We run forestry crews on 20 to 27 t tracked carriers, and we build our own field equipment. We need a hydraulic felling grapple head, hung from the boom, that fells, crosscuts and handles timber.

1. It grips and saws stems of 100 to 850 mm diameter, each in one pass of the saw. The arms open to at least 950 mm.
2. It lifts, tilts and slews 2,000 kg clear of the ground. Heavier trees are only guided down.
3. It tilts from level to at least 90 degrees and rotates without end. Under the boom it can swing at least 50 degrees fore and aft and 20 degrees sideways.
4. Grip and tilt hold if oil or current fails.
5. Mass is at most 1,800 kg without the boom tip. With the head upright for felling, the boom pin is at most 2.3 m above the ground.
6. The carrier gives 200 to 220 l/min at 200 bar, with peaks of 250 bar, and 24 V, 10 A. Its pressure and return hoses have 25 mm bore; there is also a drain hose and a cable.
7. The boom tip has two 30 mm cheeks, 210 mm apart inside, and an 80 mm pin. We weld these tips ourselves, so include one.
8. Saw chain speed stays under 40 m/s.
9. It carries at least 35 litres of chain oil, refilled in the forest.
10. It works outdoors from -25 to 50 °C, in mud and resting on stony ground. Electrical parts are IP65.
11. We need 60 heads a year, at no more than 45,000 euros each in parts and labour.
12. Our steel fabrication shop builds it. The shop's mill can't take a whole main frame, and we won't pay for dies or patterns.

**Design reasoning**

**What 850 mm and 2,000 kg mean**

Green wood of about 900 kg/m³ makes an 850 mm stem weigh some 510 kg per metre. The 2,000 kg limit is therefore a log under 4 m long. Whole large trees are steered as they fall, so the tilt must be able to yield as well as hold.

The worst lifting case is the thickest log, turned upright. Its centre lies 1.02 m from the tilt pin, so it puts 2,000 × 9.81 × 1.02 = 20 kN m on the column. With the head's own lower half I estimate 25 kN m.

**Where the bar turns**

The stem lies in a vee under the frame, with slopes of 17 degrees. An 850 mm stem then has its centre 1,019 mm below the tilt pin. I put the saw axis low in a box beside the stem, 715 mm from the centre plane and 950 mm down. The farthest wood is √(715² + 69²) + 425 = 1,143 mm away, and the chain's cutters reach 1,175 mm.

An axis at the height of the arm pins would keep the motor away from the ground, but it would need 1,334 mm of reach. That bar is longer and bends more easily, so the low axis wins. The price is a box that reaches 1,200 mm down, so its tip, of plain S355, can strike the ground when the head works level. On stony ground that won't do: the tip must become wear steel too, which isn't in the model yet. The sole and hatch, on which the upright head stands, are wear steel. The bar sweeps 88 degrees.

The 40 cm³ saw motor takes 200 l/min at 5,000 rpm, the low end of what the carrier gives. At 220 l/min it would turn 10% over its rated speed, so the carrier must be set to 200 for the saw. Ten teeth move 38.1 mm of chain each, so the chain runs at about 32 m/s.

**Hanging free, but not too tall**

Crossed pins let the head find plumb. A powered wrist would need two more drives and would put the falling tree's moment into the boom. A damper calms the side swing. Stops allow 70 and 61 degrees fore and aft, and 25 degrees to each side.

A bought vane rotator brings its own bearings, oil passage and slip ring. A slewing ring with a gear motor would need a separate oil swivel. Slewing 2,000 kg with the column swung off plumb asks for an estimated 3,900 N m. A rotor 162 mm long gives 3,300 at 200 bar, which would leave such slewing to the carrier's pressure peaks. At 212 mm it gives 3,300 × 212 / 162 = 4,300 N m, a tenth over the estimate. The rotator's case hangs 340 mm down inside the column, which must reach most of that height anyway to stop the stem rest at full tilt. Set on top, it would raise the upright height from 2,095 to 2,435 mm, over the limit.

The column is 300 × 12 mm tube. Across its hose window, 25 kN m gives about 45 MPa, without the notch at the window's corners. Fatigue there and at the column's welds has still to be worked out.

**Tilting round the hoses**

The two main hoses are 36 mm thick and must cross the tilt axis. Each side therefore has its own short 80 mm pin, and the hoses pass through the 122 mm between the inner cheeks. One tilt cylinder would need a bore of about 106 mm, and it would sit where the hoses run. Two slim ones, 75/35 × 338, stand outside the cheeks.

Together they pull 2 × 3,456 mm² × 20 MPa = 138 kN. At 102 degrees their lever is 196 mm and the thickest log alone asks for 19.3 / 0.196 = 98 kN. With the frame's own weight I estimate 124 kN, which takes 179 bar. A 70 mm bore would pull only 115 kN and need 215 bar, so the thickest logs would have to wait for the carrier's pressure peaks. An 80 mm bore would force the tilt lugs further apart; 75 mm still fits between them. At the 280 bar of the shock relief each cylinder pulls 97 kN, and pushes with 4,418 mm² × 28 MPa = 124 kN. Half of that push at each end bends its 40 mm pin with 61.9 kN × 29.5 mm, or 290 MPa, and presses on the 20 mm lug with 77 MPa; the steels yield at about 650 MPa (pin) and 345 MPa (lug). At level the lever is only 96 mm, but the stem then hangs 60 mm from the pin and asks for about 12 kN.

**Arms that pass each other**

Two equal arms side by side would grip about 150 mm apart along the stem. With 30 kN at each tip they would twist it with 4.5 kN m. So the near arm is a single box 130 mm wide, and the far arm is a fork of two 75 mm tines that pass it with 20 mm on each side.

One floating cylinder, 100/55, pushes the two levers apart. At 200 bar it gives 157 kN, which on a 172 mm lever is 27 kN m per arm. The lever falls to about 100 mm on the smallest stem. Two cylinders would need a flow divider to keep the arms together; a crossed timing link does that with plate and two pins.

If one arm alone pins a small stem, the link may carry 346 kN, an estimate still to be tested. On two 30 mm bushes that is 346,000 / (50 × 60) = 115 MPa. The 50 mm bushes are therefore case-hardened steel, as are the 80 mm ones. The 60 and 40 mm bushes are bronze.

**Plate, and a frame too big for the mill**

Sixty heads a year without patterns rules out cast arms and a cast frame. The structure is mostly laser- or plasma-cut plate, folded or rolled where needed, and welded. The cost aim keeps wear steel of 450 HB to the arms, link, stem rest, sole, hatch, keel and, once changed, the box's tip; the other plates are S355.

The finished frame can't be bored, so lugs and bosses are bored first and held in line on mandrels while they are welded. Shims take up the spread along the arm and tilt pins. Hubs, the column flange and the hanger are finished after welding, while they still fit the machines. The 40 to 80 mm pins are 42CrMo4, hardened and chromed.

**Oil, current and what happens when they fail**

A drilled steel block feeds four solenoid valves and passes the main flow on to the saw. A pilot check traps the grip. Counterbalance valves trap the tilt and open at 280 bar under shock. The tilt floats only while a bypass coil is powered, so a dead supply leaves it held. Coils draw 1.25 A each; at most six work together, 7.5 A.

The main hoses cross the tilt axis at a radius of about 200 mm and are rated for 150 mm. Chain oil fills the closed space between vee and front deck: about 0.64 × 0.42 × 0.17 m, or 45 litres.

The main bought parts are the rotator, damper, saw unit, motor, bar, chain, valves, seals, fittings and hoses.

**Building and servicing it**

The frame is welded and painted, then gets its bushes, valve block and hose clamps. The arms go in as one set with cylinder and link, followed by the keel. The saw unit enters through the sole's hatch; bar and chain slide in at the box's mouth, and the bar is bolted down through the hatch. Column, tilt cylinders, rotator, hanger and adapter follow. The hoses come last.

**Check against the brief**

- Stems of 100 to 850 mm: met, with 32 mm of cutter reach to spare at 850 mm. Opening: met, about 1,095 mm between the tips.
- 2,000 kg: met at 200 bar, also for the thickest logs. Full tilt asks for an estimated 124 kN against 138. Slewing with the column swung off plumb asks for an estimated 3,900 N m against 4,300.
- Tilt 0 to 102 degrees, endless rotation, free swings of 61 and 25 degrees at the lesser end: met.
- Holding when the carrier's oil or current fails: met by the valves chosen; leakage to be tested. Holding when a hose bursts between valve block and cylinder: missed, because the holding valves sit on the block. They must be flanged straight to the cylinders, with no hose between, and their room there and the way the tilt floats have to be worked out to suit. The model that follows still has the valves on the block, and it can't be released until that is changed.
- Mass: met as drawn, 1,576 kg without the 107 kg boom tip. That leaves 224 kg for moving the holding valves to the cylinders; the figure must be taken again with them. Height: met, 2,095 mm.
- Carrier's oil: open for the saw, whose motor would turn at 5,500 rpm on 220 l/min, against a rated 5,000. The buyer has yet to say whether every carrier can be set to 200 l/min; if not, the saw needs a flow limiter. Current: met, 7.7 A of 10 with the bar's switch. Hoses: met, 25 mm bore. Boom tip: met; the hub is 201 mm long in the 210 mm gap.
- Chain speed: met, 32 m/s, and 35 m/s if the full 220 l/min gets through. Chain oil: met, about 45 litres, filled with the head upright.
- Cold, heat, mud and stony ground: to be tested, the last with the box's tip in wear steel. IP65: met by the rating of valves, plugs and junction box, but not yet shown for the whole head; the ratings of the slip ring and the bar's switch are still to be confirmed.
- No dies or patterns, no milling of the whole frame: met. 60 a year: not shown; the hours per head must be set against what the shop has.
- 45,000 euros: not costed; parts and labour must be priced before release. Passive swings, one grapple cylinder, bought units and sparing use of wear steel serve it.

design.py (build123d, millimetres) builds the pieces and their assembly, and ends with product, the parts list, where each made piece names the folder of its shop programs. Its other words: bodies: what moves as one, the first standing still; joins: how the copies of a body hold; joints: a tree, each at 0 in the pose drawn; stops: copies that meet at the end of a range; loops: pins that close a linkage; couples: gears, screws, belts and cables; cables: drawn only; order: each copy with the way it comes from, and how far; show: about six seconds of the product at work; stands: false if it is held, hung or bolted down; mounted: what a wall, door or bench holds; part_of: the larger machine; yearly: how many are made in a year; spec: the ratings, loads, sizes and flows of such a product; drives: what moves each axis; tools: tool points with their payload. Part 1 of 4:

FILE: design.py
import math
from collections import namedtuple

from build123d import *

# Sizes count from the tilt pin: x along the stem toward the saw, y across, z up the column.
# The hanger has its own axes: u in the boom's plane, w along the boom pin.

Drilling = namedtuple("Drilling", "at along d depth pitch core drill_depth sink")
Fold = namedtuple("Fold", "path radii thickness")  # a folded section: the metal lies right of the path
Keeper = namedtuple("Keeper", "length width thickness pitch screw")
Ram = namedtuple("Ram", "bore foot tube head rod pin eye width seat stroke closed piston rod_thread thread")  # foot, tube, head: the barrel's outside
Port = namedtuple("Port", "thread pitch depth flats collar nipple nut lock bore tube ferrule swage")
Plug = namedtuple("Plug", "thread pitch depth head height socket")
Tail = namedtuple("Tail", "rise way length")  # a hose end turns at the height rise, and runs on so far

PITCH = {5: 0.8, 6: 1, 8: 1.25, 10: 1.5, 12: 1.75, 16: 2, 20: 2.5}
CLEARANCE = {5: 5.5, 6: 6.6, 8: 9, 10: 11, 12: 13.5, 16: 17.5, 20: 22}
BASE = (Align.CENTER, Align.CENTER, Align.MIN)
UP, DOWN = (0, 0, 1), (0, 0, -1)
X, Y, Z = Vector(1, 0, 0), Vector(0, 1, 0), Vector(0, 0, 1)

# ---- the whole
HANG_HEIGHT = 1260  # the tilt pin over the ground
BOOM_YAW = -58
SIDE_SWING, TILT, BAR_SWEEP = 25, 102, 88  # ranges
WELD_GAP = 0.15  # a side, round a tube in a laser-cut hole
BEND_R, LEAD_IN = 25, 1
EDGE_BREAK = 0.5  # ground on the open cut edges of large plates; small ones are tumbled
HAND_BREAK = 0.3  # put on with a deburring tool where the grinder can't reach
PRESSURE = 250  # bar

# ---- pins and bushes
BIG_PIN, SWING_PIN, LEVER_PIN, RAM_PIN = 80, 60, 50, 40
PIN_PLAY, PIN_NOSE, PIN_TAIL, SLOT_PLAY = 0.25, 4, 16, 0.3
BUSH = {80: (95, 50, 115), 60: (72, 17, 90), 50: (62, 30, 76), 40: (48, 30, 60)}  # seat, length, flange
BUSH_FLANGE, BUSH_PRESS, THRUST = 4, 0.09, 4.5  # THRUST: flange and end play beside each hub
GREASE_GROOVE = (0.3, 4, 1)  # share of the bush's length from its flange, wide, deep
SHIM_D, SHIM_T = 100, 2  # DIN 988, chosen to suit the welded span
HUB_D, HUB_BORE = 130, 90
LARGE_KEEPER, SMALL_KEEPER = Keeper(90, 30, 8, 56, 10), Keeper(64, 24, 6, 40, 8)
NIPPLE_THREAD = 10  # DIN 71412, M10 x 1

# ---- boom stub and adapter
BOOM_PIN_Z = 1682
FORK_W, FORK_T, FORK_R, FORK_TOP = 135, 30, 95, 460
FORK_BACK, FORK_FRONT = 115, -170
WEB_T, WEB_U, WEB_LEAN = 15, 75, 9
BOOM_STOP_U, BOOM_STOP_T = (42, 92), 40
BOOM_CAP_T, BOOM_CAP_U = 20, (-300, 125)
BOOM_PORT_U, BOOM_CABLE_U = -245, -200
EAR_T, EAR_R, EAR_NECK = 25, 90, 20
ADAPTER_Z, ADAPTER_T, ADAPTER_U, ADAPTER_W = 1440, 40, (-150, 262), 125
HOSE_WAY = (130, 140)
GUIDE_LENGTH, GUIDE_SLOPE = 85, 45
STOP_DROP, STOP_WIDTH, STOP_W = 40, 45, 100

# ---- hanger
SWING_Z = 1320
SWING_LUG_U, SWING_LUG_T, SWING_LUG_R = 105, 40, 65
HANGER_Z, HANGER_T, HANGER_U, HANGER_W = 1115, 40, (-190, 222), 175
HANGER_LUG_T, HANGER_LUG_R, HANGER_LUG_W = 25, 70, 150
SIDE_PLATE_T, SIDE_PLATE_W, SIDE_PLATE_TOP_W = 30, 172, 160
SIDE_BOLT, SIDE_BOLTS = 20, [(w, z) for z in (-10, -65, -120) for w in (-72, 72)]
DAMPER_TOP, DAMPER_FOOT = (112, 80), (300, -125)  # w and z from the swing pin
DAMPER_PIN, DAMPER_EYE, DAMPER_LUG_T, DAMPER_GAP = 16, 17, 10, 24
TONGUE_U, TONGUE_W = 45, 335

# ---- rotator and column
FLANGE_D, FLANGE_Z, FLANGE_T, ROTATOR_FLANGE_T = 424, 930, 40, 50
FLANGE_PCD, FLANGE_BOLTS = 366, 12
ROTATOR_D, ROTATOR_Z, NECK_D = 270, 630, 300
SPIGOT_D, SPIGOT_H, NECK_PCD, NECK_BOLTS = 150, 36, 268, 8
ROTATOR_PILOT, ROTATOR_RELIEF = 20, 2  # under its pilot the case is so much slimmer a side
TAPER_BEARING, CUP_WIDTH, CUP_SHOULDER, RACE_ANGLE = (150, 225, 48), 36, 200, 17  # ISO 355, 32030 X: bore, outside, width
VANE_ROTOR_D, VANE_ROTOR_Z, CAGE_ROOM = 180, (738, 950), 5  # a bearing stands on each of its ends
TOP_PORTS = {"pressure": (0, -40), "return": (0, 40), "drain": (-50, 0), "cable": (50, 0)}
BOTTOM_PORTS = {"pressure": (45, -27), "return": (45, 27), "drain": (-30, -45), "cable": (-30, 45)}
MOTOR_PORT_Z, MOTOR_PORT_HOLE, LONG_SHANK = 835, 40, 21
COLUMN_D, COLUMN_WALL = 300, 12
COLUMN_WINDOW, COLUMN_WINDOW_Z, COLUMN_WINDOW_R = 90, 485, 15
PAD_T, COLUMN_PAD, COLUMN_PAD_Z = 20, (90, 275), 700
FOOT_Z, FOOT_TOP_T, FOOT_TOP, FOOT_HOLE = 395, 20, (316, 346), 240
CHEEK_Y, CHEEK_T, CHEEK_FRONT, CHEEK_BACK, CHEEK_R = 167, 30, 138, 145, 80
INNER_CHEEK_Y, INNER_CHEEK_T, INNER_CHEEK_R = 61, 15, 72
FOOT_WALL_T, FOOT_WALL_X = 15, 130
FOOT_FRONT_Z, FOOT_SLOT_Z, FOOT_BACK_Z = 170, 356, 130
TILT_STOP_X, TILT_STOP_Z, TILT_STOP_T = (170, 215), (24, 300), 30
ROD_PIN, BASE_PIN = (80, 210), (-570, -412)
TILT_RAM_Y, RAM_LUG_T, RAM_LUG_R = 250, 20, 50
ROD_BOSS_D, BRIDGE_T, BRIDGE_Z = 80, 25, (165, 357)
BRIDGE_HEAD, BRIDGE_NECK_Z, BRIDGE_R, BRIDGE_BEVEL = (76, 299), 246, 25, 10  # the head's lower front corner, and where its slope starts
CROSS_TUBE_D, CROSS_TUBE_BORE, RAM_PIN_SEAT = 70, 30, 38

# ---- frame
PLATE, THICK_PLATE, SOLE_T, GUSSET_T = 10, 20, 12, 12
HEEL_TOP, HEEL_LEAN = (-722, -348), 8
HEEL = [(0, -225, 150), (295, -318, 60), (385, -392, 12), (422, -228, 80), (347, 0, 30)]
HEEL_PAD = (70, 220)
FILLER, FILLER_D, FILLER_H = (-218, -157), 134, 18
FILLER_THREAD, FILLER_STEM, FILLER_RELIEF, FILLER_SEAL = 36, 28, 4, 60
RIB_Y = 110
FRONT_X, REAR_X, SOLE_X = -300, 185, 393
TANK_Y, DECK_Z, RAMP_X, RAMP_TOP, RAMP_Y = 330, -460, -510, -320, 408
BED_Z, BED_SLOPE, BED_Y, BED_R = -567, 17, 338, 60
GUSSET_Z, GUSSET_Y = -566, (408, 548)
COVER_AT, COVER_D, COVER_T, COVER_PCD, COVER_HOLE = (-355, -464), 80, 8, 60, 36
GASKET_SHEET, GASKET_T = 2, 1.7  # free and squeezed
OIL_OUTLET, BREATHER = (-130, -540), (0, -365)
BULKHEAD_TOP, TOP_Z, TOP_KNEE = -224, -70, 100
WING = [(TANK_Y, GUSSET_Z), (600, GUSSET_Z, 70), (650, -440, 110)]
TOP_DECK_Y, HOOD_X, HOOD_TIP = (555, 440, 310), -115, (-20, 188)
HOSE_SLOT = ((-270, -135), 308, 48)
HOSE_WELL = (-50, 85)  # from this x back to the bulkhead, and half its width
TILT_EAR_R = 135
FRONT_KNEE, REAR_KNEE, KNEE_TOE, SNIPE = (-170, -440), (55, -240), 10, 30  # x on the deck, z on the bulkhead
KEEL_Y, KEEL_TOP, KEEL_T, KEEL_PLAY, KEEL_BOLTS, LEDGE = 90, -557, 15, 5, 55, (50, 170, 25)
BOSS_D, BOSS_T = 140, 25
CAP_D, CAP_T, CAP_PCD = 116, 12, 54

# ---- saw box
BOX_WALL = Fold([(-945, -1200), (-798, -404), (-340, -5), (-218, -5)], [BEND_R, BEND_R], PLATE)
INNER_WALL = Fold([(-558, -530), (-535, -910), (-621, -1187)], [BEND_R], PLATE)
BOX_TIP_Z, BOX_MOUTH_Y = -1200, -600
ROOF_X, ROOF_LEAN = 24, 4.5
THROAT = [(-270, -652, 100), (-470, -900, 300), (-480, -1050, 150)]
WINDOWS = [(35, 183, 320), (255, 337, 240), (488, 570, 230), (652, 730, 225)]  # along the wall, and from x
WINDOW_X, WINDOW_R = 383, 8
LONG_OPENING = ((42, 516), (206, 350))
PLUG_HOLES, PLUG_D, DRAIN_HOLE = (105, 358, 723), 12, (185, 253, 20)
FAR_WALL = ((175, -78), (445, -558))
SOLE_WEB, SOLE_WEB_BACK, SOLE_WEB_T = (320, 1100), 85, 8  # along the stowed bar, and behind its middle
SOLE_TOP, SOLE_TAB = [(-250, 10), (-150, 46, 60), (60, 40, 80)], (-752, -332, 26)
HATCH_T, HATCH_LAP = 8, 32

# ---- arms: profiles count from the pivot, inward and up
ARM_Y, ARM_Z, ARM_X = 510, -457, -60
ARM_OPEN, ARM_SHUT = 32, 46  # from an opening of 1,100 mm to a grip on a 100 mm stem
ARM_RING, ARM_WIDTH, ARM_PLATE, TINE_WIDTH, TINE_PLATE = 84, 130, 12, 75, 8
ARM_SKIN, TINE_SKIN = ARM_WIDTH - 2 * ARM_PLATE, TINE_WIDTH - 2 * TINE_PLATE
ARM_STRIP, ARM_ROOT_R = 10, 75  # backs and faces end on the hub, and the sides blend into their rings
ARM_BACK = Fold([(441, -803), (200, -735), (-62, -370), (-HUB_D / 2 - WELD_GAP - ARM_STRIP, 0)], [440, 490], ARM_STRIP)
ARM_FACE = Fold([(70, -15), (160, -150), (162, -485), (456, -776)], [90, 300], ARM_STRIP)
# With the crank below, the tines meet each stem of 100 to 850 mm in the vee within 3 mm of the near arm.
TINE_BACK = Fold([(513, -785), (95, -745), (-165, -370), (-165, -95), (-56, 47)], [330, 300, 200], TINE_PLATE)
TINE_FACE = Fold([(4, -65), (9, -150), (282, -632), (520, -759)], [120, 400], TINE_PLATE)
LEVER_T, LEVER_R, LEVER_EYE, LEVER_LEAN = 20, 175, 50, 10
FAR_LEVER_LEAN, CRANK_R, CRANK_LEAN = -5, 150, 24
LINK_T, LINK_EYE, LINK_ARCH, LINK_BEVEL = 40, 90, (215, 62, 42), 18

# ---- cylinders
TILT_RAM = Ram(75, 88, 86, 90, 35, RAM_PIN, 70, 84, 30, 338, 564, 77, 27, 80)  # 2 mm of stroke are left at each tilt stop
GRAPPLE_RAM = Ram(100, 120, 120, 120, 55, LEVER_PIN, 90, ARM_WIDTH - 2 * THRUST, 37, 441, 836.5, 130, 42, 105)
BARREL_FOOT, BARREL_HEAD, BARREL_RAMP, BARREL_THREAD = 65, 82, 6, 22
BASE_T, BASE_SPIGOT, WELD_ROOT, WELD_BEVEL = 18, 4, 1.5, 30
GLAND_NOSE, GLAND_SKIRT, GLAND_HEAD = 28, 50, 8
RAM_PITCH, ROD_THREAD, RELIEF_R, RELIEF_DEPTH, ROD_PLAY = 2, 46, 2, 1.5, 0.1
CUSHION_GAP, GLAND_GAP, NOSE_GAP, RAM_PORT = 0.2, 0.25, 0.05, 20  # gaps a side; the ports lie so far from each end of the bore
SEAL_DEPTH, SEAL_SQUEEZE, GUIDE_T = 4, 0.5, 1.5
O_RING_DEPTH, O_RING_ROOM, BACK_UP_T = 2.25, 4, 1.4  # for a 3 mm cord; each back-up ring widens the groove by its thickness
ROD_GUIDE, ROD_SEAL, WIPER, GLAND_O_RING = (5, 15), (28, 7), (51, 5), (6, O_RING_ROOM + BACK_UP_T)  # grooves in the gland: from its inner face, wide
WIPER_MOUTH, WIPER_LIP = 5.5, 5  # ISO 6195 A: the mouth over the rod's diameter, and the lip's height
PISTON_GUIDE, PISTON_SEAL, ROD_O_RING = (29, 10), (41, 8), (58, O_RING_ROOM + 2 * BACK_UP_T)  # grooves of the piston: from its base side, wide
STUD_STEM, STUD_SEAT = 12, 4
TILT_PORT_CLOCK, GRAPPLE_PORT_CLOCK, NIPPLE_CLOCK = 70, 155, 90

# ---- saw
SAW_AT, BAR_STOWED = (-715, -950), 47
SAW_FLANGE, SAW_FLANGE_T, SAW_PCD, SAW_BOLTS = 260, 16, 228, (70, 115, 160, 200, 245, 290)
SAW_D, SAW_SPIGOT, SAW_H, SWIVEL_D, BAR_Z = 170, 12, 95, 200, 135
FEED_CLOCK, FEED_D, FEED_REACH, FEED_Z, FEED_PORTS = 35, 60, 262, 50, (185, 235)
HOLDER_W, HOLDER_REACH, BAR_BOLTS = 110, 225, (125, 190)
SLIDE_W, SLIDE_TAIL, SLIDE_Z, SLIDE_BACK = 70, 90, 101, 12  # the holder goes so far back to take a chain
BAR_SLOT, OIL_HOLE = (105, 210), (105, 43, 8)
SPROCKET_R, SPROCKET_TEETH, SHAFT_D = 57, 10, 30
BAR_TAIL, BAR_NOSE, NOSE_R, BAR_T, GROOVE, GAUGE = 72, 1115, 45, 9, 9, 3.1  # 3/4 inch chain, 3.1 mm gauge
CHAIN_PITCH, CHAIN_H, CUTTER_H = 19.05, 8, 7
CLAMP_T, CATCHER_R, CATCHER_T, CATCHER_BOLTS = 15, (76, 100), 20, (155, 205)
LIMITER_R, LIMITER, SENSOR_R = 160, (100, 25, 125), 185  # the limiter's foot, crown and height
MOTOR_BOLTS, MOTOR_CLOCK, MOTOR_NOSE = 140, 60, (88, 112)  # ISO 3019-2, two bolts
MOTOR_HEAD, MOTOR_PORT_Y, MOTOR_PORT_DEPTH, MOTOR_DRAIN = (144, 84), 36, -100, (54, -52)
RUN_PLUG = (40, -58, MOTOR_PORT_DEPTH)
SAW_HOSE_HOLE = (-645, -545, 90)

# ---- valve block; ISO 4401-03 stations, ISO 9974 ports and ISO 6162-1 flanges
BLOCK, BLOCK_Z, BLOCK_BOLTS = (110, 240, 76), -295, (40, 65)
STATIONS = {"rotation": 75, "feed": 25, "grapple": -25, "tilt": -75}
# Seen on the valve face: T at +y, P at -y, A at -x, B at +x. The pressure gallery lies at +x.
VALVE_SCREWS, VALVE_PIN = [(-21.5, -15.5), (19, -16.25), (19, 16.25), (-21.5, 15.5)], (11.5, -16.25)
VALVE_AB, VALVE_PT, VALVE_PORT, VALVE_BODY, PLUG_H, SANDWICH_H, BYPASS_COIL = 8.75, 10.4, 6.5, 42, 16, 40, 55
GALLERY_X, GALLERY_Z, GALLERY_D, SERVICE_Z, CROSS_WAY = 26, 38, 20, 60, 8
BLOCK_PLUG = Plug(10, 1, 8, 14, 4, 5)  # ISO 9974-4
JUNCTION_AT, JUNCTION, JUNCTION_BOLTS = (235, -165), (80, 70, 50), 50

# ---- fittings: ISO 8434-1 adapters 25 S and 12 S, and hose ends with swivel nuts or flanges
LARGE_PORT, SMALL_PORT = Port(33, 2, 18, 41, 14, 36, 46, 46, 20, 28, 42, 55), Port(18, 1.5, 12, 24, 10, 20, 24, 27, 8, 14, 22, 27)
SAE_FLANGE, SAE_BOLTS = (70, 50, 16), (52.4, 26.2)  # ISO 6162-1, DN25
TAILS = {"Large hose end": Tail(30, Z, 58), "Small hose end": Tail(22, Z, 28), "Small hose elbow": Tail(36, X, 46),
         "Flange hose end": Tail(20, Z, 60), "Flange hose bend": Tail(70, (X + Z).normalized(), 80), "Low flange elbow": Tail(42, -Y, 90), "High flange elbow": Tail(86, -Y, 100)}
TWIN_PITCH, TWIN_RISE, SOCKET_H = 44, 34, 44
MAIN_HOSE, CLAMP, CLAMP_BOLTS, CLAMP_LEVELS = 36, (72, 30, 108), 54, (42, 82)
CLAMPS = [(-345, -397, 50), (-590, -300, 102)]  # y, z and the angle of the bolts' line
LOOP_ROD, LOOP_R, LOOP_LEG, HOSE_LOOPS = 10, 30, 30, [(-617, -407, 155), (-290, -262, 90)]


# ================================================================ sketch and hole features

def polar(r, angle):
    return r * math.cos(math.radians(angle)), r * math.sin(math.radians(angle))


def tan(angle):
    return math.tan(math.radians(angle))


def flat(v):
    return v.X, v.Y


def wrap(*discs):
    """The face inside a taut band round discs (x, y, r), anticlockwise. No r is a corner, a negative r a hollow."""
    discs = [(Vector(*d[:2]), d[2] if len(d) > 2 else 0) for d in discs]
    spans = []
    for (a, ra), (b, rb) in zip(discs, discs[1:] + discs[:1]):
        way = (b - a).normalized().rotate(Axis.Z, math.degrees(math.asin((ra - rb) / (b - a).length)))
        spans.append((a + way.cross(Z) * ra, b + way.cross(Z) * rb, way))
    edges = []
    for (start, end, way), (following, _, _) in zip(spans, spans[1:] + spans[:1]):
        edges.append(Edge.make_line(start, end))
        if (following - end).length > 1e-6:
            edges.append(Edge.make_tangent_arc(end, way, following))
    return Face(Wire(edges))


def outline(*corners):
    """A polygon; a corner (x, y, r) is rounded."""
    points = [Vector(*c[:2]) for c in corners]
    if sum(a.cross(b).Z for a, b in zip(points, points[1:] + points[:1])) < 0:
        return outline(*corners[::-1])
    discs = []
    for k, corner in enumerate(corners):
        before, after = (points[k] - points[k - 1]).normalized(), (points[(k + 1) % len(points)] - points[k]).normalized()
        r = math.copysign(corner[2], before.cross(after).Z) if len(corner) > 2 else 0
        discs.append((*flat(points[k] + Z.cross(before + after) * (r / (1 + before.dot(after)))), r))
    return wrap(*discs)


def other_side(corners):
    return [(-c[0], *c[1:]) for c in corners[::-1] if c[0]]


def symmetric(*half):
    return outline(*half, *other_side(half))


def fold_face(fold, depth=0):
    """The corners of a folded section's drawn face, or of a face so much deeper in the metal, with their radii."""
    points = [Vector(p) for p in fold.path]
    ways = [(b - a).normalized() for a, b in zip(points, points[1:])]
    corners = [flat(points[0] + ways[0].cross(Z) * depth)]
    for p, a, b, r in zip(points[1:], ways, ways[1:], fold.radii):
        corners.append((*flat(p + (a + b).cross(Z) * (depth / (1 + a.dot(b)))), r + (depth if a.cross(b).Z > 0 else fold.thickness - depth)))
    return corners + [flat(points[-1] + ways[-1].cross(Z) * depth)]


def fold_section(fold):
    return outline(*fold_face(fold), *fold_face(fold, fold.thickness)[::-1])


def flange(fold, k):
    """The plane of a flange: x runs along the section from its corner k, y across the plate."""
    way = (Vector(fold.path[k + 1]) - Vector(fold.path[k])).normalized()
    return Plane(Vector(fold.path[k]), x_dir=way, z_dir=way.cross(Z))


def flange_length(fold, k):
    return math.dist(fold.path[k], fold.path[k + 1])


def plain(at, along, d, depth, sink=0):
    return Drilling(tuple(at), tuple(along), d, depth, 0, d, depth, sink)


def tapped(at, along, d, depth, pitch=None, drill_depth=None):
    pitch = pitch or PITCH[d]
    return Drilling(tuple(at), tuple(along), d, depth, pitch, round(d - pitch + 0.01, 1), drill_depth or depth + 3 * pitch, 0)


def reamed(at, along, d, depth):
    return Drilling(tuple(at), tuple(along), d, depth, 0, d - 0.2, depth + 0.5, 0)


def through(spots, d, thickness, tap=False, sunk=False):
    """Clearance, countersunk or tapped holes for screws of size d, through a plate."""
    if tap:
        return [tapped((*p, thickness), DOWN, d, thickness + 2.5 * PITCH[d]) for p in spots]
    return [plain((*p, thickness), DOWN, CLEARANCE[d], thickness + 2, 2.24 * d * sunk) for p in spots]


def drill(holes):
    for hole in holes:
        with Locations(Plane(hole.at, z_dir=hole.along)):
            Cylinder(hole.d / 2, hole.depth, align=BASE, mode=Mode.SUBTRACT)
            if hole.core < hole.d:
                Cylinder(hole.core / 2, hole.drill_depth, align=BASE, mode=Mode.SUBTRACT)
            if hole.sink:
                Cone(hole.sink / 2, 0, hole.sink / 2, align=BASE, mode=Mode.SUBTRACT)


def lead_in(bores, thickness):
    """Chamfers both mouths of a plate's bores (x, y, d)."""
    for x, y, d in bores:
        with Locations(Plane((x, y, 0)), Plane((x, y, thickness), z_dir=DOWN)):
            Cone(d / 2 + LEAD_IN, d / 2 - LEAD_IN, 2 * LEAD_IN, align=BASE, mode=Mode.SUBTRACT)


def break_edges(part, seats=(), welded=()):
    """Chamfers a flat plate's outline and openings on both faces, but for its seats (x, y, d), which are bored or take a hub, and edges that lie in a weld."""
    faces = part.faces().sort_by(Axis.Z)
    rims = [rim for face in (faces[0], faces[-1]) for rim in face.wires() if not is_seat(rim, seats)]
    chamfer([edge for rim in rims for edge in rim.edges() if edge not in welded], EDGE_BREAK)


def is_seat(rim, seats):
    box = rim.bounding_box()
    return any(math.dist(flat(box.center()), (x, y)) + abs(box.size.X - d) < 1 for x, y, d in seats)


def bend_lines(part):
    """Where a folded plate's flanges run into its bends."""
    return part.faces().filter_by(GeomType.CYLINDER).edges().filter_by(Axis.Z).filter_by(lambda edge: edge.length > 2 * PLATE)


def with_broken_edges(plate, is_open=lambda middle: True):
    """A folded plate with a chamfer on those cut edges that lie open."""
    with BuildPart() as part:
        add(plate)
        rims = part.edges().filter_by(lambda edge: abs(edge.length - PLATE) > 0.01) - bend_lines(part)
        chamfer([edge for edge in rims if is_open(edge @ 0.5)], EDGE_BREAK)
    return part.part


def circle_of(diameter, count, start=0):
    return [polar(diameter / 2, start + 360 * k / count) for k in range(count)]


def pierce(*holes):
    """Round holes (x, y, d) in the open sketch."""
    for x, y, d in holes:
        with Locations((x, y)):
            Circle(d / 2, mode=Mode.SUBTRACT)


def between(x0, x1, y0, y1, r=0):
    return outline(*((x, y, r) for x, y in ((x0, y0), (x1, y0), (x1, y1), (x0, y1))))


def spun(*profile):
    """Revolves a half section (r, z) about z."""
    with BuildSketch(Plane.XZ) as section:
        Polygon(*profile, align=None)
    revolve(section.sketch, axis=Axis.Z)


def rod(d, z0, z1, at=(0, 0), mode=Mode.ADD):
    with Locations((*at, z0)):
        Cylinder(d / 2, z1 - z0, align=BASE, mode=mode)


def hexagon(flats, z0, z1, mode=Mode.ADD):
    extrude(outline(*circle_of(flats / math.cos(math.pi / 6), 6)).translate((0, 0, z0)), amount=z1 - z0, dir=Z, mode=mode)


def keeper_for(pin):
    return LARGE_KEEPER if pin > LEVER_PIN else SMALL_KEEPER


def slot_floor(pin):
    return 3 * pin / 8


def keeper_line(pin):
    return slot_floor(pin) + SLOT_PLAY + keeper_for(pin).width / 2


def keeper_holes(pin, at, angle, thickness):
    keeper = keeper_for(pin)
    spots = [flat(Vector(at) + Vector(keeper_line(pin), side * keeper.pitch / 2).rotate(Axis.Z, angle)) for side in (-1, 1)]
    return through(spots, keeper.screw, thickness, tap=True)


def nipple_hole(outside, inside, z, angle=0):
    return tapped((*polar(outside / 2, angle), z), (*polar(-1, angle), 0), NIPPLE_THREAD, 9, 1, max((outside - inside) / 2 + 3, 12))


def port_hole(at, along, port):
    return tapped(at, along, port.thread, port.depth + 1.5 * port.pitch, port.pitch, port.depth + 3.5 * port.pitch)


SAE_SPOTS = [(a * SAE_BOLTS[0] / 2, b * SAE_BOLTS[1] / 2) for a in (-1, 1) for b in (-1, 1)]


def flange_port(at, along, long_way, depth):
    """A flange port: its bore, then its four tapped holes."""
    face = Plane(at, x_dir=long_way, z_dir=along)
    return [plain(at, along, GALLERY_D, depth), *(tapped(face.from_local_coords(p), along, 10, 17) for p in SAE_SPOTS)]


def groove(at, width, rim, depth):
    return [(rim, at + width), (rim + depth, at + width), (rim + depth, at), (rim, at)]


def ring(inside, outside, width):
    with BuildPart() as part:
        rod(outside, 0, width)
        rod(inside, 0, width, mode=Mode.SUBTRACT)
    return part.part


# ================================================================ pins, bushes and hubs

def bush(pin):
    seat, length, rim = BUSH[pin]
    r, outside, (share, wide, deep) = pin / 2, (seat + BUSH_PRESS) / 2, GREASE_GROOVE
    with BuildPart() as part:
        spun((r + 1, -BUSH_FLANGE), (rim / 2, -BUSH_FLANGE), (rim / 2, 0), (outside, 0), (outside, length - 2), (outside - 0.7, length),
             (r + 0.7, length), (r, length - 0.7), *groove(round(share * length) - wide / 2, wide, r, deep), (r, 1 - BUSH_FLANGE))
    return part.part


def make_bush_80():
    return bush(BIG_PIN)


def make_bush_60():
    return bush(SWING_PIN)


def make_bush_50():
    return bush(LEVER_PIN)


def make_bush_40():
    return bush(RAM_PIN)


def make_shim():
    return ring(BIG_PIN + 0.2, SHIM_D, SHIM_T)


def pin(d, span, nose=PIN_NOSE, holes=()):
    """A pin whose keeper slot starts at z = 0; it passes its lugs toward -z."""
    r, end = (d - PIN_PLAY) / 2, -span - nose
    with BuildPart() as part:
        spun((0, end), (r - 2, end), (r, end + 2), (r, PIN_TAIL - 2), (r - 2, PIN_TAIL), (0, PIN_TAIL))
        with Locations((slot_floor(d), 0, -SLOT_PLAY)):
            Box(d, d, keeper_for(d).thickness + 2 * SLOT_PLAY, align=(Align.MIN, Align.CENTER, Align.MIN), mode=Mode.SUBTRACT)
        drill(holes)
    return part.part


SWING_SPAN = SWING_LUG_T + 2 * THRUST + 2 * HANGER_LUG_T
INNER_LUG_U, OUTER_LUG_U = SWING_LUG_U - THRUST - HANGER_LUG_T, SWING_LUG_U + SWING_LUG_T + THRUST
ARM_SPAN = REAR_X + THICK_PLATE - FRONT_X
RAM_GAP = (TILT_RAM_Y - TILT_RAM.width / 2 - THRUST, TILT_RAM_Y + TILT_RAM.width / 2 + THRUST)
LEVER_X = (ARM_X - ARM_WIDTH / 2 - 2 * LEVER_T - TINE_WIDTH, ARM_X - ARM_WIDTH / 2 - LEVER_T, ARM_X + ARM_WIDTH / 2)
BOOM_PIN_HOLES = [plain((0, 0, -2 * FORK_W - PIN_NOSE), UP, 12, 10)]
CAP_SPOTS = [(0, 0), *circle_of(CAP_PCD, 6)]
ARM_PIN_HOLES = [tapped((*p, -ARM_SPAN - 0.5), UP, 10, 21) for p in CAP_SPOTS]
TILT_HUB, TILT_HUB_Y = BUSH[BIG_PIN][1], CHEEK_Y - CHEEK_T - SHIM_T - THRUST
GREASE_Z = TILT_HUB_Y - GREASE_GROOVE[0] * TILT_HUB - CHEEK_Y
TILT_PIN_HOLES = [tapped((0, 0, PIN_TAIL), DOWN, NIPPLE_THREAD, 9, 1, PIN_TAIL - GREASE_Z + 3), plain((0, BIG_PIN / 2, GREASE_Z), -Y, 5, BIG_PIN / 2 - 2)]


def make_boom_pin():
    return pin(BIG_PIN, 2 * FORK_W, holes=BOOM_PIN_HOLES)


def make_swing_pin():
    return pin(SWING_PIN, SWING_SPAN, nose=0)


def make_tilt_pin():
    """One for each ear, so that the hoses can cross the axis between them. Grease goes through it to the bush's groove."""
    return pin(BIG_PIN, CHEEK_Y - INNER_CHEEK_Y, nose=0, holes=TILT_PIN_HOLES)


def make_arm_pin():
    return pin(BIG_PIN, ARM_SPAN, nose=0.5, holes=ARM_PIN_HOLES)


def make_lever_pin():
    return pin(LEVER_PIN, LEVER_X[2] + LEVER_T - LEVER_X[0])


def make_cylinder_pin():
    return pin(LEVER_PIN, ARM_WIDTH + 2 * LEVER_T)


def make_timing_pin():
    return pin(LEVER_PIN, TINE_WIDTH + 2 * LEVER_T, nose=0)


def make_tilt_cylinder_pin():
    return pin(RAM_PIN, RAM_GAP[1] + RAM_LUG_T - RAM_GAP[0] + RAM_PIN_SEAT - 3, nose=0)


FLAG_PIN_HOLES = [tapped((0, 0, 0), DOWN, 12, 26)]
FLAG_DOWEL = (0, 20, 8)  # x, y, d
FLAG_PIN_HOLES += [reamed((*FLAG_DOWEL[:2], 0), DOWN, FLAG_DOWEL[2], 14)]


def make_flag_pin():
    """The second swing pin; the side plate holds it by a screw and a dowel"""
    r = (SWING_PIN - PIN_PLAY) / 2
    with BuildPart() as part:
        spun((0, -SWING_SPAN), (r - 2, -SWING_SPAN), (r, 2 - SWING_SPAN), (r, -1), (r - 1, 0), (0, 0))
        drill(FLAG_PIN_HOLES)
    return part.part


def keeper(size):
    with BuildPart() as part:
        with BuildSketch():
            RectangleRounded(size.width, size.length, 4)
            pierce(*((0, side * size.pitch / 2, CLEARANCE[size.screw]) for side in (-1, 1)))
        extrude(amount=size.thickness)
    return part.part


def make_large_keeper():
    return keeper(LARGE_KEEPER)


def make_small_keeper():
    return keeper(SMALL_KEEPER)


CAP_HOLES = through(CAP_SPOTS, 10, CAP_T, sunk=True)


def make_pin_cap():
    r = CAP_D / 2
    with BuildPart() as part:
        spun((0, 0), (r - 0.5, 0), (r, 0.5), (r, CAP_T - 3), (r - 3, CAP_T), (0, CAP_T))
        drill(CAP_HOLES)
    return part.part


def sleeve(outside, seat, length, bore=None, depth=0, holes=(), flat_at=None):
    """A weld-in tube with a bush seat at each end, or right through."""
    r, s = outside / 2, seat / 2
    waist = [(s, length - depth), (bore / 2, length - depth), (bore / 2, depth), (s, depth)] if bore else []
    with BuildPart() as part:
        spun((s + 1, 0), (r - 1, 0), (r, 1), (r, length - 1), (r - 1, length), (s + 1, length), (s, length - 1), *waist, (s, 1))
        if flat_at:
            with Locations((flat_at, 0)):
                Box(outside, outside, length, align=(Align.MIN, Align.CENTER, Align.MIN), mode=Mode.SUBTRACT)
        drill(holes)
    return part.part


HUB_SEAT, HUB_SEAT_DEPTH = BUSH[BIG_PIN][0], BUSH[BIG_PIN][1] + 2
BOOM_HUB = 2 * (FORK_W - FORK_T - THRUST)
ARM_HUB_X = FRONT_X + BOSS_T + SHIM_T + THRUST
ARM_HUB = REAR_X + THICK_PLATE - BOSS_T - SHIM_T - THRUST - ARM_HUB_X
LINK_EYE_W = TINE_WIDTH - 2 * THRUST
BOOM_HUB_HOLES = [nipple_hole(HUB_D, HUB_BORE, BOOM_HUB / 2)]
ARM_HUB_HOLES = [nipple_hole(HUB_D, HUB_BORE, ARM_X - ARM_HUB_X)]
LINK_EYE_HOLES = [nipple_hole(LINK_EYE, BUSH[LEVER_PIN][0], LINK_EYE_W / 2)]


def make_boom_hub():
    return sleeve(HUB_D, HUB_SEAT, BOOM_HUB, HUB_BORE, HUB_SEAT_DEPTH, BOOM_HUB_HOLES)


def make_tilt_hub():
    return sleeve(HUB_D, HUB_SEAT, TILT_HUB)


def make_arm_hub():
    return sleeve(HUB_D, HUB_SEAT, ARM_HUB, HUB_BORE, HUB_SEAT_DEPTH, ARM_HUB_HOLES)


def make_link_eye():
    return sleeve(LINK_EYE, BUSH[LEVER_PIN][0], LINK_EYE_W, holes=LINK_EYE_HOLES)


REAR_BOSS_HOLES = keeper_holes(BIG_PIN, (0, 0), 0, BOSS_T)


def make_front_boss():
    return sleeve(BOSS_D, BIG_PIN, BOSS_T)


def make_rear_boss():
    return sleeve(BOSS_D, BIG_PIN, BOSS_T, holes=REAR_BOSS_HOLES)


def make_rod_boss():
    return sleeve(ROD_BOSS_D, RAM_PIN, RAM_GAP[0] - CHEEK_Y)


def make_cross_tube():
    return sleeve(CROSS_TUBE_D, RAM_PIN, 2 * RAM_GAP[0], CROSS_TUBE_BORE, RAM_PIN_SEAT)


HUB_HOLES = [(0, 0, HUB_D + 2 * WELD_GAP)]
CROSS_TUBE_HOLES = [(*BASE_PIN, CROSS_TUBE_D + 2 * WELD_GAP)]


# ================================================================ boom stub, adapter and hanger

FORK_BORES = [(0, 0, BIG_PIN)]
FORK_HOLES = keeper_holes(BIG_PIN, (0, 0), 90, FORK_T)
# At each end of the swing the ears' flanks lie flat on a stop block, on which a web stands.
BOOM_SWING = (EAR_NECK - 90, 90 - WEB_LEAN - EAR_NECK)
WEB_Z = EAR_R + BOOM_STOP_T
WEB_W = FORK_W - FORK_T
BOOM_PORTS = {"pressure": (BOOM_PORT_U, -55), "return": (BOOM_PORT_U, 55), "drain": (BOOM_PORT_U - 20, 0), "cable": (BOOM_CABLE_U, 0)}
PORT_SIZES = {"pressure": LARGE_PORT, "return": LARGE_PORT, "drain": SMALL_PORT, "cable": SMALL_PORT}
OIL_LINES = ("pressure", "return", "drain")
BOOM_CAP_HOLES = [port_hole((*BOOM_PORTS["cable"], 0), UP, SMALL_PORT._replace(depth=BOOM_CAP_T + 1))]


def make_fork_plate():
    with BuildPart() as part:
        with BuildSketch():
            add(wrap((0, 0, FORK_R), (FORK_BACK, FORK_TOP), (FORK_FRONT, FORK_TOP)))
            pierce(*FORK_BORES)
        extrude(amount=FORK_T)
        break_edges(part, FORK_BORES)
        lead_in(FORK_BORES, FORK_T)
        drill(FORK_HOLES)
    return part.part


def make_back_web():
    with BuildPart() as part:
        with BuildSketch():
            add(between(0, FORK_TOP - WEB_Z, -WEB_W, WEB_W))
        extrude(amount=WEB_T)
        break_edges(part, welded=part.edges().filter_by(Axis.X))
    return part.part


def make_front_web():
    with BuildPart() as part:
        with BuildSketch():
            add(between(0, FORK_TOP / polar(1, WEB_LEAN)[0] + WEB_U * tan(WEB_LEAN) - WEB_Z, -WEB_W, WEB_W))
        extrude(amount=WEB_T)
        break_edges(part, welded=part.edges().filter_by(Axis.X))
    return part.part


def make_boom_stop():
    with BuildPart() as part:
        with BuildSketch():
            add(between(*BOOM_STOP_U, -WEB_W, WEB_W))
        extrude(amount=BOOM_STOP_T)
    return part.part


def make_boom_cap():
    """Ends the stub, and carries the bulkhead unions for the carrier's hoses, and its cable socket"""
    with BuildPart() as part:
        with BuildSketch():
            add(between(*BOOM_CAP_U, -FORK_W - 10, FORK_W + 10, 20))
            pierce(*((*BOOM_PORTS[line], PORT_SIZES[line].nipple + 1) for line in OIL_LINES))
        extrude(amount=BOOM_CAP_T)
        break_edges(part)
        drill(BOOM_CAP_HOLES)
    return part.part


ADAPTER_TOP = ADAPTER_Z + ADAPTER_T


def make_adapter_ear():
    foot = ADAPTER_TOP - BOOM_PIN_Z
    neck = Vector(EAR_R, -108).rotate(Axis.Z, EAR_NECK)
    toe = Vector(ADAPTER_U[0], foot) + Vector(polar(60, 180 - GUIDE_SLOPE))
    with BuildPart() as part:
        with BuildSketch():
            add(wrap((ADAPTER_U[0], foot), (ADAPTER_U[1] - 6, foot), (ADAPTER_U[1] - 6, foot + 14), flat(neck), (0, 0, EAR_R), (-neck.X, neck.Y), flat(toe)))
            pierce(*HUB_HOLES)
        extrude(amount=EAR_T)
        break_edges(part, HUB_HOLES)
    return part.part


def make_adapter_base():
    with BuildPart() as part:
        with BuildSketch():
            add(outline((ADAPTER_U[0], -ADAPTER_W), (ADAPTER_U[1], -ADAPTER_W, 10), (ADAPTER_U[1], ADAPTER_W, 10), (ADAPTER_U[0], ADAPTER_W)))
            RectangleRounded(*HOSE_WAY, 22, mode=Mode.SUBTRACT)
        extrude(amount=ADAPTER_T)
        break_edges(part, welded=part.edges().group_by(Axis.X)[0].group_by(Axis.Z)[-1])
    return part.part


def make_hose_guide():
    with BuildPart() as part:
        with BuildSketch():
            add(outline((0, -ADAPTER_W), (GUIDE_LENGTH, -ADAPTER_W, 15), (GUIDE_LENGTH, ADAPTER_W, 15), (0, ADAPTER_W)))
        extrude(amount=ADAPTER_T)
    return part.part


SWING_LUG_BORES = [(0, 0, BUSH[SWING_PIN][0])]
SWING_LUG_HOLES = [nipple_hole(2 * SWING_LUG_R, BUSH[SWING_PIN][0], SWING_LUG_T / 2, -90)]


def make_swing_lug():
    top = ADAPTER_Z - SWING_Z
    with BuildPart() as part:
        with BuildSketch():
            add(wrap((0, 0, SWING_LUG_R), (ADAPTER_W - 8, top), (8 - ADAPTER_W, top)))
            pierce(*SWING_LUG_BORES)
        extrude(amount=SWING_LUG_T)
        lead_in(SWING_LUG_BORES, SWING_LUG_T)
        drill(SWING_LUG_HOLES)
    return part.part


def make_swing_stop():
    with BuildPart() as part:
        with BuildSketch():
            RectangleRounded(STOP_WIDTH + 25, STOP_WIDTH, 6)
        extrude(amount=STOP_DROP)
    return part.part


HANGER_TOP = HANGER_Z + HANGER_T
HANGER_BORES = [(0, 0, SPIGOT_D)]
NECK_SPOTS = circle_of(NECK_PCD, NECK_BOLTS, 180 / NECK_BOLTS)
HANGER_HOLES = through(NECK_SPOTS, 16, HANGER_T)
HANGER_LUG_BORES = [(0, 0, SWING_PIN)]
HANGER_LUG_HOLES = keeper_holes(SWING_PIN, (0, 0), -90, HANGER_LUG_T)
BOLTED_LUG_HOLES = through(SIDE_BOLTS, SIDE_BOLT, HANGER_LUG_T, tap=True)
SIDE_PLATE_HOLES = [*through(SIDE_BOLTS, SIDE_BOLT, SIDE_PLATE_T), *through([(0, 0)], 12, SIDE_PLATE_T, sunk=True), reamed((*FLAG_DOWEL[:2], 0), UP, FLAG_DOWEL[2], 14)]


def make_hanger_plate():
    left, right = HANGER_U
    with BuildPart() as part:
        with BuildSketch():
            add(outline((left, -HANGER_W, 15), (right, -HANGER_W, 15), (right, HANGER_W, 15), (2 * TONGUE_U, HANGER_W, 30), (TONGUE_U, TONGUE_W, 25),
                        (-TONGUE_U, TONGUE_W, 25), (-2 * TONGUE_U, HANGER_W, 30), (left, HANGER_W, 15)))
            pierce(*HANGER_BORES)
        extrude(amount=HANGER_T)
        break_edges(part, HANGER_BORES)
        Cone(SPIGOT_D / 2 + LEAD_IN, SPIGOT_D / 2 - LEAD_IN, 2 * LEAD_IN, align=BASE, mode=Mode.SUBTRACT)
        drill(HANGER_HOLES)
    return part.part


def make_hanger_lug():
    foot = HANGER_TOP - SWING_Z
    with BuildPart() as part:
        with BuildSketch():
            add(wrap((-HANGER_LUG_W, foot), (HANGER_LUG_W, foot), (0, 0, HANGER_LUG_R)))
            pierce(*HANGER_LUG_BORES)
        extrude(amount=HANGER_LUG_T)
        lead_in(HANGER_LUG_BORES, HANGER_LUG_T)
        drill(HANGER_LUG_HOLES)
    return part.part


def make_bolted_lug():
    foot, (w, z) = HANGER_TOP - SWING_Z, SIDE_BOLTS[1]
    with BuildPart() as part:
        with BuildSketch():
            add(wrap((-HANGER_LUG_W, foot), (HANGER_LUG_W, foot), (w, z, 30), (0, 0, HANGER_LUG_R), (-w, z, 30)))
            pierce(*HANGER_LUG_BORES)
        extrude(amount=HANGER_LUG_T)
        lead_in(HANGER_LUG_BORES, HANGER_LUG_T)
        drill(BOLTED_LUG_HOLES)
    return part.part


def make_side_plate():
    """Its two shoulders meet the swing stops."""
    foot, crown = HANGER_TOP - SWING_Z + 10, (ADAPTER_Z - STOP_DROP - SWING_Z) / polar(1, SIDE_SWING)[0]
    with BuildPart() as part:
        with BuildSketch():
            add(symmetric((SIDE_PLATE_W, foot, 8), (SIDE_PLATE_TOP_W, crown - SIDE_PLATE_TOP_W * tan(SIDE_SWING), 30), (0, crown, 70)))
        extrude(amount=SIDE_PLATE_T)
        break_edges(part)
        drill(SIDE_PLATE_HOLES)
    return part.part


DAMPER_LUG_HOLES = [plain((0, 0, DAMPER_LUG_T), DOWN, DAMPER_PIN + 0.5, DAMPER_LUG_T + 2)]


def make_damper_lug():
    foot = ADAPTER_Z - SWING_Z - DAMPER_TOP[1]
    with BuildPart() as part:
        with BuildSketch():
            add(wrap((-30, -foot), (10, -foot), (0, 0, 20)))
        extrude(amount=DAMPER_LUG_T)
        drill(DAMPER_LUG_HOLES)
    return part.part


DAMPER_SPAN = DAMPER_GAP + 2 * DAMPER_LUG_T


def make_damper_pin():
    r, groove = DAMPER_PIN / 2, -DAMPER_SPAN - 0.5
    with BuildPart() as part:
        spun((0, groove - 6), (r - 1, groove - 6), (r, groove - 5), (r, groove - 1.4), (6, groove - 1.4), (6, groove), (r, groove), (r, 0), (12, 0), (12, 4), (11, 5), (0, 5))
    return part.part


DAMPER_LENGTH = math.dist(DAMPER_TOP, DAMPER_FOOT)
DAMPER_BODY, DAMPER_ROD, DAMPER_STROKE = 185, 16, 125


def damper_eye(z):
    with Locations(Plane((0, 0, z), z_dir=X)):
        Cylinder(DAMPER_EYE, DAMPER_GAP - 1)
        Cylinder(DAMPER_PIN / 2 + 0.05, DAMPER_GAP, mode=Mode.SUBTRACT)


def make_damper_body():
    with BuildPart() as part:
        spun((0, 12), (10, 12), (10, 27), (19, 27), (22, 30), (22, DAMPER_BODY - 3), (19, DAMPER_BODY), (DAMPER_ROD / 2 + 0.05, DAMPER_BODY),
             (DAMPER_ROD / 2 + 0.05, DAMPER_BODY - 14), (16, DAMPER_BODY - 14), (16, 34), (0, 34))
        damper_eye(0)
    return part.part


def make_damper_rod():
    piston = 34 + DAMPER_STROKE / 2
    with BuildPart() as part:
        rod(31.9, piston, piston + 12)
        rod(DAMPER_ROD, piston, DAMPER_LENGTH - 12)
        damper_eye(DAMPER_LENGTH)
    return part.part


# ================================================================ rotator and column

ROTATOR_SEAT = FLANGE_Z + FLANGE_T
ROTATOR_TOP = ROTATOR_SEAT + ROTATOR_FLANGE_T
FLANGE_SPOTS = circle_of(FLANGE_PCD, FLANGE_BOLTS, 180 / FLANGE_BOLTS)
FLANGE_HOLES = through(FLANGE_SPOTS, 20, FLANGE_T, tap=True)
FLANGE_SINKS = [plain((*p, 0), UP, 10, 12, 21) for p in FLANGE_SPOTS]  # break the open mouths of the tapped holes
CASE_R = ROTATOR_D / 2 - ROTATOR_RELIEF
ROTATOR_CASE_HOLES = [*(hole for line in ("pressure", "return") for hole in flange_port((*BOTTOM_PORTS[line], ROTATOR_Z), UP, X, 40)),
                      *(port_hole((*BOTTOM_PORTS[line], ROTATOR_Z), UP, SMALL_PORT) for line in ("drain", "cable")),
                      *(port_hole((0, side * (CASE_R - 1), MOTOR_PORT_Z), -side * Y, SMALL_PORT) for side in (-1, 1))]
ROTATOR_SHAFT_HOLES = [*(port_hole((*p, HANGER_Z + SPIGOT_H), DOWN, PORT_SIZES[line]) for line, p in TOP_PORTS.items()),
                       *(tapped((*p, HANGER_Z), DOWN, 16, 36) for p in NECK_SPOTS)]
# Two tapered roller bearings, one on each side of the vane rotor, take the hanging load, the carrier's push and the tilting moment.
# The upper one has 655 kN of static rating for the unit's 450 kN. Vanes, rotary oil passage and the case's lids are left out
BEARINGS_AT = [Plane((0, 0, z), x_dir=X, z_dir=way).location for z, way in zip(VANE_ROTOR_Z, (DOWN, UP))]


def make_rotator_case():
    r, rim, pilot = ROTATOR_D / 2 - 0.05, FLANGE_D / 2, ROTATOR_SEAT - ROTATOR_PILOT
    (bore, outside, width), (low, high) = TAPER_BEARING, VANE_ROTOR_Z
    seat = [(VANE_ROTOR_D / 2 + 0.1, -CAGE_ROOM), (outside / 2, -CAGE_ROOM), (outside / 2, width), (CUP_SHOULDER / 2, width), (CUP_SHOULDER / 2, width + CAGE_ROOM)]
    room = [(bore / 2 + 0.1, high + width + CAGE_ROOM), *((a, high + z) for a, z in seat[::-1]), *((a, low - z) for a, z in seat), (0, low - width - CAGE_ROOM)]
    with BuildPart() as part:
        spun((0, ROTATOR_Z), (CASE_R - 5, ROTATOR_Z), (CASE_R, ROTATOR_Z + 5), (CASE_R, pilot - 5), (r, pilot), (r, ROTATOR_SEAT),
             (rim - 2, ROTATOR_SEAT), (rim, ROTATOR_SEAT + 2), (rim, ROTATOR_TOP - 3), (rim - 3, ROTATOR_TOP), (room[0][0], ROTATOR_TOP), *room)
        for hole in ROTATOR_CASE_HOLES[-2:]:
            with Locations(Plane(hole.at, z_dir=-Vector(hole.along))):
                Cylinder(16, 3, align=BASE, mode=Mode.SUBTRACT)
        for spot in FLANGE_SPOTS:
            rod(CLEARANCE[20], ROTATOR_SEAT, ROTATOR_TOP, spot, Mode.SUBTRACT)
        drill(ROTATOR_CASE_HOLES)
    return part.part


def make_rotator_shaft():
    r, pilot, top = NECK_D / 2, SPIGOT_D / 2 - 0.05, HANGER_Z + SPIGOT_H
    bore, _, width = TAPER_BEARING
    with BuildPart() as part:
        spun((0, top), (pilot - 1, top), (pilot, top - 1), (pilot, HANGER_Z), (r - 2, HANGER_Z), (r, HANGER_Z - 2), (r, ROTATOR_TOP + 1), (0, ROTATOR_TOP + 1))
        rod(bore, VANE_ROTOR_Z[0] - width, ROTATOR_TOP + 1)
        rod(VANE_ROTOR_D, *VANE_ROTOR_Z)
        drill(ROTATOR_SHAFT_HOLES)
    return part.part


def raceway(z, play=0):
    """A point of a cup's raceway, so far from the cone's back face."""
    return CUP_SHOULDER / 2 - 2 + (TAPER_BEARING[2] - z) * tan(RACE_ANGLE) - play, z

def make_bearing_cone():
    """The inner ring; its rollers and cage are drawn as one with it"""
    bore, _, width = TAPER_BEARING
    with BuildPart() as part:
        spun((bore / 2, 0), (VANE_ROTOR_D / 2 + 3, 0), raceway(width - CUP_WIDTH, 0.1), raceway(width - 3, 0.1), (VANE_ROTOR_D / 2 - 4, width), (bore / 2, width))
    return part.part


def make_bearing_cup():
    _, outside, width = TAPER_BEARING
    with BuildPart() as part:
        spun(raceway(width - CUP_WIDTH), (outside / 2, width - CUP_WIDTH), (outside / 2, width), raceway(width))
    return part.part


def make_column_flange():
    return sleeve(FLANGE_D, ROTATOR_D, FLANGE_T, holes=FLANGE_HOLES + FLANGE_SINKS)


COLUMN_Z = FOOT_Z + FOOT_TOP_T
COLUMN_HOLES = [plain((0, side * COLUMN_D / 2, MOTOR_PORT_Z), -side * Y, MOTOR_PORT_HOLE, 2 * COLUMN_WALL) for side in (-1, 1)]


def make_column_tube():
    with BuildPart() as part:
        with BuildSketch(Plane.XY.offset(COLUMN_Z)):
            Circle(COLUMN_D / 2)
            Circle(COLUMN_D / 2 - COLUMN_WALL, mode=Mode.SUBTRACT)
        extrude(amount=FLANGE_Z - COLUMN_Z)
        with BuildSketch(Plane((0, 0, COLUMN_WINDOW_Z), x_dir=Y, z_dir=-X)):
            RectangleRounded(COLUMN_WINDOW, COLUMN_WINDOW, COLUMN_WINDOW_R)
        extrude(amount=COLUMN_D, mode=Mode.SUBTRACT)
        drill(COLUMN_HOLES)
        walls = part.faces().sort_by(SortBy.AREA)[-2:]
        chamfer([edge for wall in walls for rim in wall.inner_wires() for edge in rim.edges()], HAND_BREAK)
    return part.part


def make_column_pad():
    with BuildPart() as part:
        with BuildSketch():
            RectangleRounded(*COLUMN_PAD, 10)
        extrude(amount=PAD_T)
    return part.part


def make_foot_top():
    with BuildPart() as part:
        with BuildSketch():
            RectangleRounded(*FOOT_TOP, 12)
            pierce((0, 0, FOOT_HOLE))
        extrude(amount=FOOT_TOP_T)
        break_edges(part)
    return part.part


CHEEK_BORES = [(0, 0, BIG_PIN)]
CHEEK_HOLES = keeper_holes(BIG_PIN, (0, 0), 90, CHEEK_T)
INNER_CHEEK_HOLES = through([(side * 50, 100) for side in (-1, 1)], 8, INNER_CHEEK_T)  # hold it down for boring


def make_cheek():
    with BuildPart() as part:
        with BuildSketch():
            add(wrap((0, 0, CHEEK_R), (CHEEK_BACK - 60, 130, 60), (CHEEK_BACK, FOOT_Z), (-CHEEK_FRONT, FOOT_Z), (200 - CHEEK_FRONT, 250, 200)))
            pierce(*CHEEK_BORES)
        extrude(amount=CHEEK_T)
        break_edges(part, CHEEK_BORES)
        lead_in(CHEEK_BORES, CHEEK_T)
        drill(CHEEK_HOLES)
    return part.part


def make_inner_cheek():
    """Carries a tilt pin's inner end, and ties the foot's walls and top together."""
    x = FOOT_WALL_X - FOOT_WALL_T
    with BuildPart() as part:
        with BuildSketch():
            add(wrap((0, 0, INNER_CHEEK_R), (x, FOOT_BACK_Z), (x, FOOT_Z), (-x, FOOT_Z), (-x, FOOT_FRONT_Z)))
            pierce(*CHEEK_BORES)
        extrude(amount=INNER_CHEEK_T)
        break_edges(part, CHEEK_BORES)
        lead_in(CHEEK_BORES, INNER_CHEEK_T)
        drill(INNER_CHEEK_HOLES)
    return part.part


def make_tilt_stop():
    """The horn of a tilt ear lands on its foot when the frame lies level"""
    (front, back), (foot, top) = TILT_STOP_X, TILT_STOP_Z
    with BuildPart() as part:
        with BuildSketch():
            add(outline((FOOT_WALL_X, top), (FOOT_WALL_X, FOOT_BACK_Z), (front, foot), (back, foot), (back, foot + 50, 60), (FOOT_WALL_X + 12, top)))
        extrude(amount=TILT_STOP_T)
    return part.part


def make_foot_front():
    """The tilt ears swing through its two notches."""
    wide, narrow = CHEEK_Y - CHEEK_T, RIB_Y - 8
    with BuildPart() as part:
        with BuildSketch():
            add(symmetric((narrow, FOOT_FRONT_Z, 20), (narrow, FOOT_SLOT_Z, 10), (wide, FOOT_SLOT_Z), (wide, FOOT_Z)))
        extrude(amount=FOOT_WALL_T)
    return part.part


def make_foot_back():
    with BuildPart() as part:
        with BuildSketch():
            add(symmetric((CHEEK_Y - CHEEK_T, FOOT_BACK_Z), (CHEEK_Y - CHEEK_T, FOOT_Z)))
        extrude(amount=FOOT_WALL_T)
    return part.part


RAM_LUG_BORES = [(0, 0, RAM_PIN)]
ROD_LUG_HOLES = keeper_holes(RAM_PIN, (0, 0), 90, RAM_LUG_T)
BASE_LUG_HOLES = keeper_holes(RAM_PIN, (0, 0), 180, RAM_LUG_T)


def make_rod_lug():
    back, top = CHEEK_BACK - ROD_PIN[0], BRIDGE_Z[1] - ROD_PIN[1]
    with BuildPart() as part:
        with BuildSketch():
            add(wrap((0, 0, RAM_LUG_R), (back - 10, BRIDGE_Z[0] - ROD_PIN[1], 10), (back - 30, top - 18, 30), (14, top - 6, 22), (-92, 100, -80)))
            pierce(*RAM_LUG_BORES)
        extrude(amount=RAM_LUG_T)
        lead_in(RAM_LUG_BORES, RAM_LUG_T)
        drill(ROD_LUG_HOLES)
    return part.part


BRIDGE_LENGTH = RAM_GAP[1] - CHEEK_Y


def bridge_section():
    (foot, top), front = BRIDGE_Z, CHEEK_BACK - BRIDGE_T
    return outline((front, foot), (CHEEK_BACK, foot), (CHEEK_BACK, top, BRIDGE_R), (BRIDGE_HEAD[0], top, BRIDGE_R), (*BRIDGE_HEAD, BRIDGE_R), (front, BRIDGE_NECK_Z, BRIDGE_R))


def make_lug_bridge():
    """Holds the rod lug out from the cheek. Its head reaches over the rod's eye, and both ends are bevelled for their welds."""
    with BuildPart() as part:
        extrude(bridge_section(), amount=BRIDGE_LENGTH, dir=Z)
        chamfer(part.faces().filter_by(Plane.XY).edges(), BRIDGE_BEVEL)
    return part.part


def make_base_lug():
    foot = DECK_Z - BASE_PIN[1]
    with BuildPart() as part:
        with BuildSketch():
            add(wrap((-105, foot), (RAM_LUG_R - 2, foot), (0, 0, RAM_LUG_R - 4), (-36, 24, 18)))
            pierce(*RAM_LUG_BORES)
        extrude(amount=RAM_LUG_T)
        lead_in(RAM_LUG_BORES, RAM_LUG_T)
        drill(BASE_LUG_HOLES)
    return part.part


# ================================================================ frame

def heel_back(z):
    """Where the back of the leaning stem rest lies at a height."""
    return HEEL_TOP[0] + THICK_PLATE / polar(1, HEEL_LEAN)[0] + (z - HEEL_TOP[1]) * tan(HEEL_LEAN)


def bed_level(y, depth=0):
    return BED_Z - abs(y) * tan(BED_SLOPE) + depth / polar(1, BED_SLOPE)[0]


FRONT_BACK = FRONT_X + THICK_PLATE
RAMP_SLOPE = math.degrees(math.atan2(RAMP_TOP - DECK_Z, FRONT_X - RAMP_X))
RAMP_END = Vector(FRONT_X, RAMP_TOP) - Vector(polar(PLATE * tan(RAMP_SLOPE), RAMP_SLOPE))
BED = Fold([(BED_Y, bed_level(BED_Y)), (0, BED_Z), (-BED_Y, bed_level(BED_Y))], [BED_R], PLATE)
FRONT_DECK = Fold([(heel_back(DECK_Z), DECK_Z), (RAMP_X, DECK_Z), flat(RAMP_END)], [BEND_R], PLATE)
TOP_DECK = Fold([(FRONT_BACK, BULKHEAD_TOP), (TOP_KNEE, TOP_Z), (REAR_X, TOP_Z)], [BEND_R], PLATE)
TOP_SLOPE = math.degrees(math.atan2(TOP_Z - BULKHEAD_TOP, TOP_KNEE - FRONT_BACK))
HEEL_HOLES = [tapped((*FILLER, 0), UP, FILLER_THREAD, THICK_PLATE + 5, 2)._replace(sink=FILLER_THREAD + 2 * FILLER_RELIEF)]
COVER_SPOTS = circle_of(COVER_PCD, 6)
TANK_SIDE_HOLES = through([flat(Vector(COVER_AT) + Vector(p)) for p in COVER_SPOTS], 6, PLATE, tap=True)
FRONT_BULKHEAD_HOLES = [port_hole((*p, THICK_PLATE), DOWN, SMALL_PORT._replace(depth=THICK_PLATE + 1)) for p in (BREATHER, OIL_OUTLET)]
LEDGE_X = (FRONT_BACK + LEDGE[0] / 2, REAR_X - LEDGE[0] / 2)
LEDGE_HOLES = through([(0, side * KEEL_BOLTS) for side in (-1, 1)], 12, LEDGE[2], tap=True)
KEEL_SPOTS = [(x, side * KEEL_BOLTS) for x in LEDGE_X for side in (-1, 1)]
KEEL_HOLES = through(KEEL_SPOTS, 12, KEEL_T, sunk=True)
ARM_PIVOTS = [(side * ARM_Y, ARM_Z, BOSS_D + 2 * WELD_GAP) for side in (-1, 1)]


def make_stem_rest():
    """Closes the chain oil tank, which is filled through it."""
    with BuildPart() as part:
        with BuildSketch():
            add(symmetric(*HEEL))
        extrude(amount=THICK_PLATE)
        break_edges(part)
        drill(HEEL_HOLES)
    return part.part


def make_heel_pad():
    with BuildPart() as part:
        with BuildSketch():
            Rectangle(*HEEL_PAD, align=(Align.MIN, Align.CENTER))
        extrude(amount=PAD_T)
    return part.part


FILLER_HOLES = [plain((side * 45, 0, FILLER_H), DOWN, 8, 8) for side in (-1, 1)]  # for a pin spanner
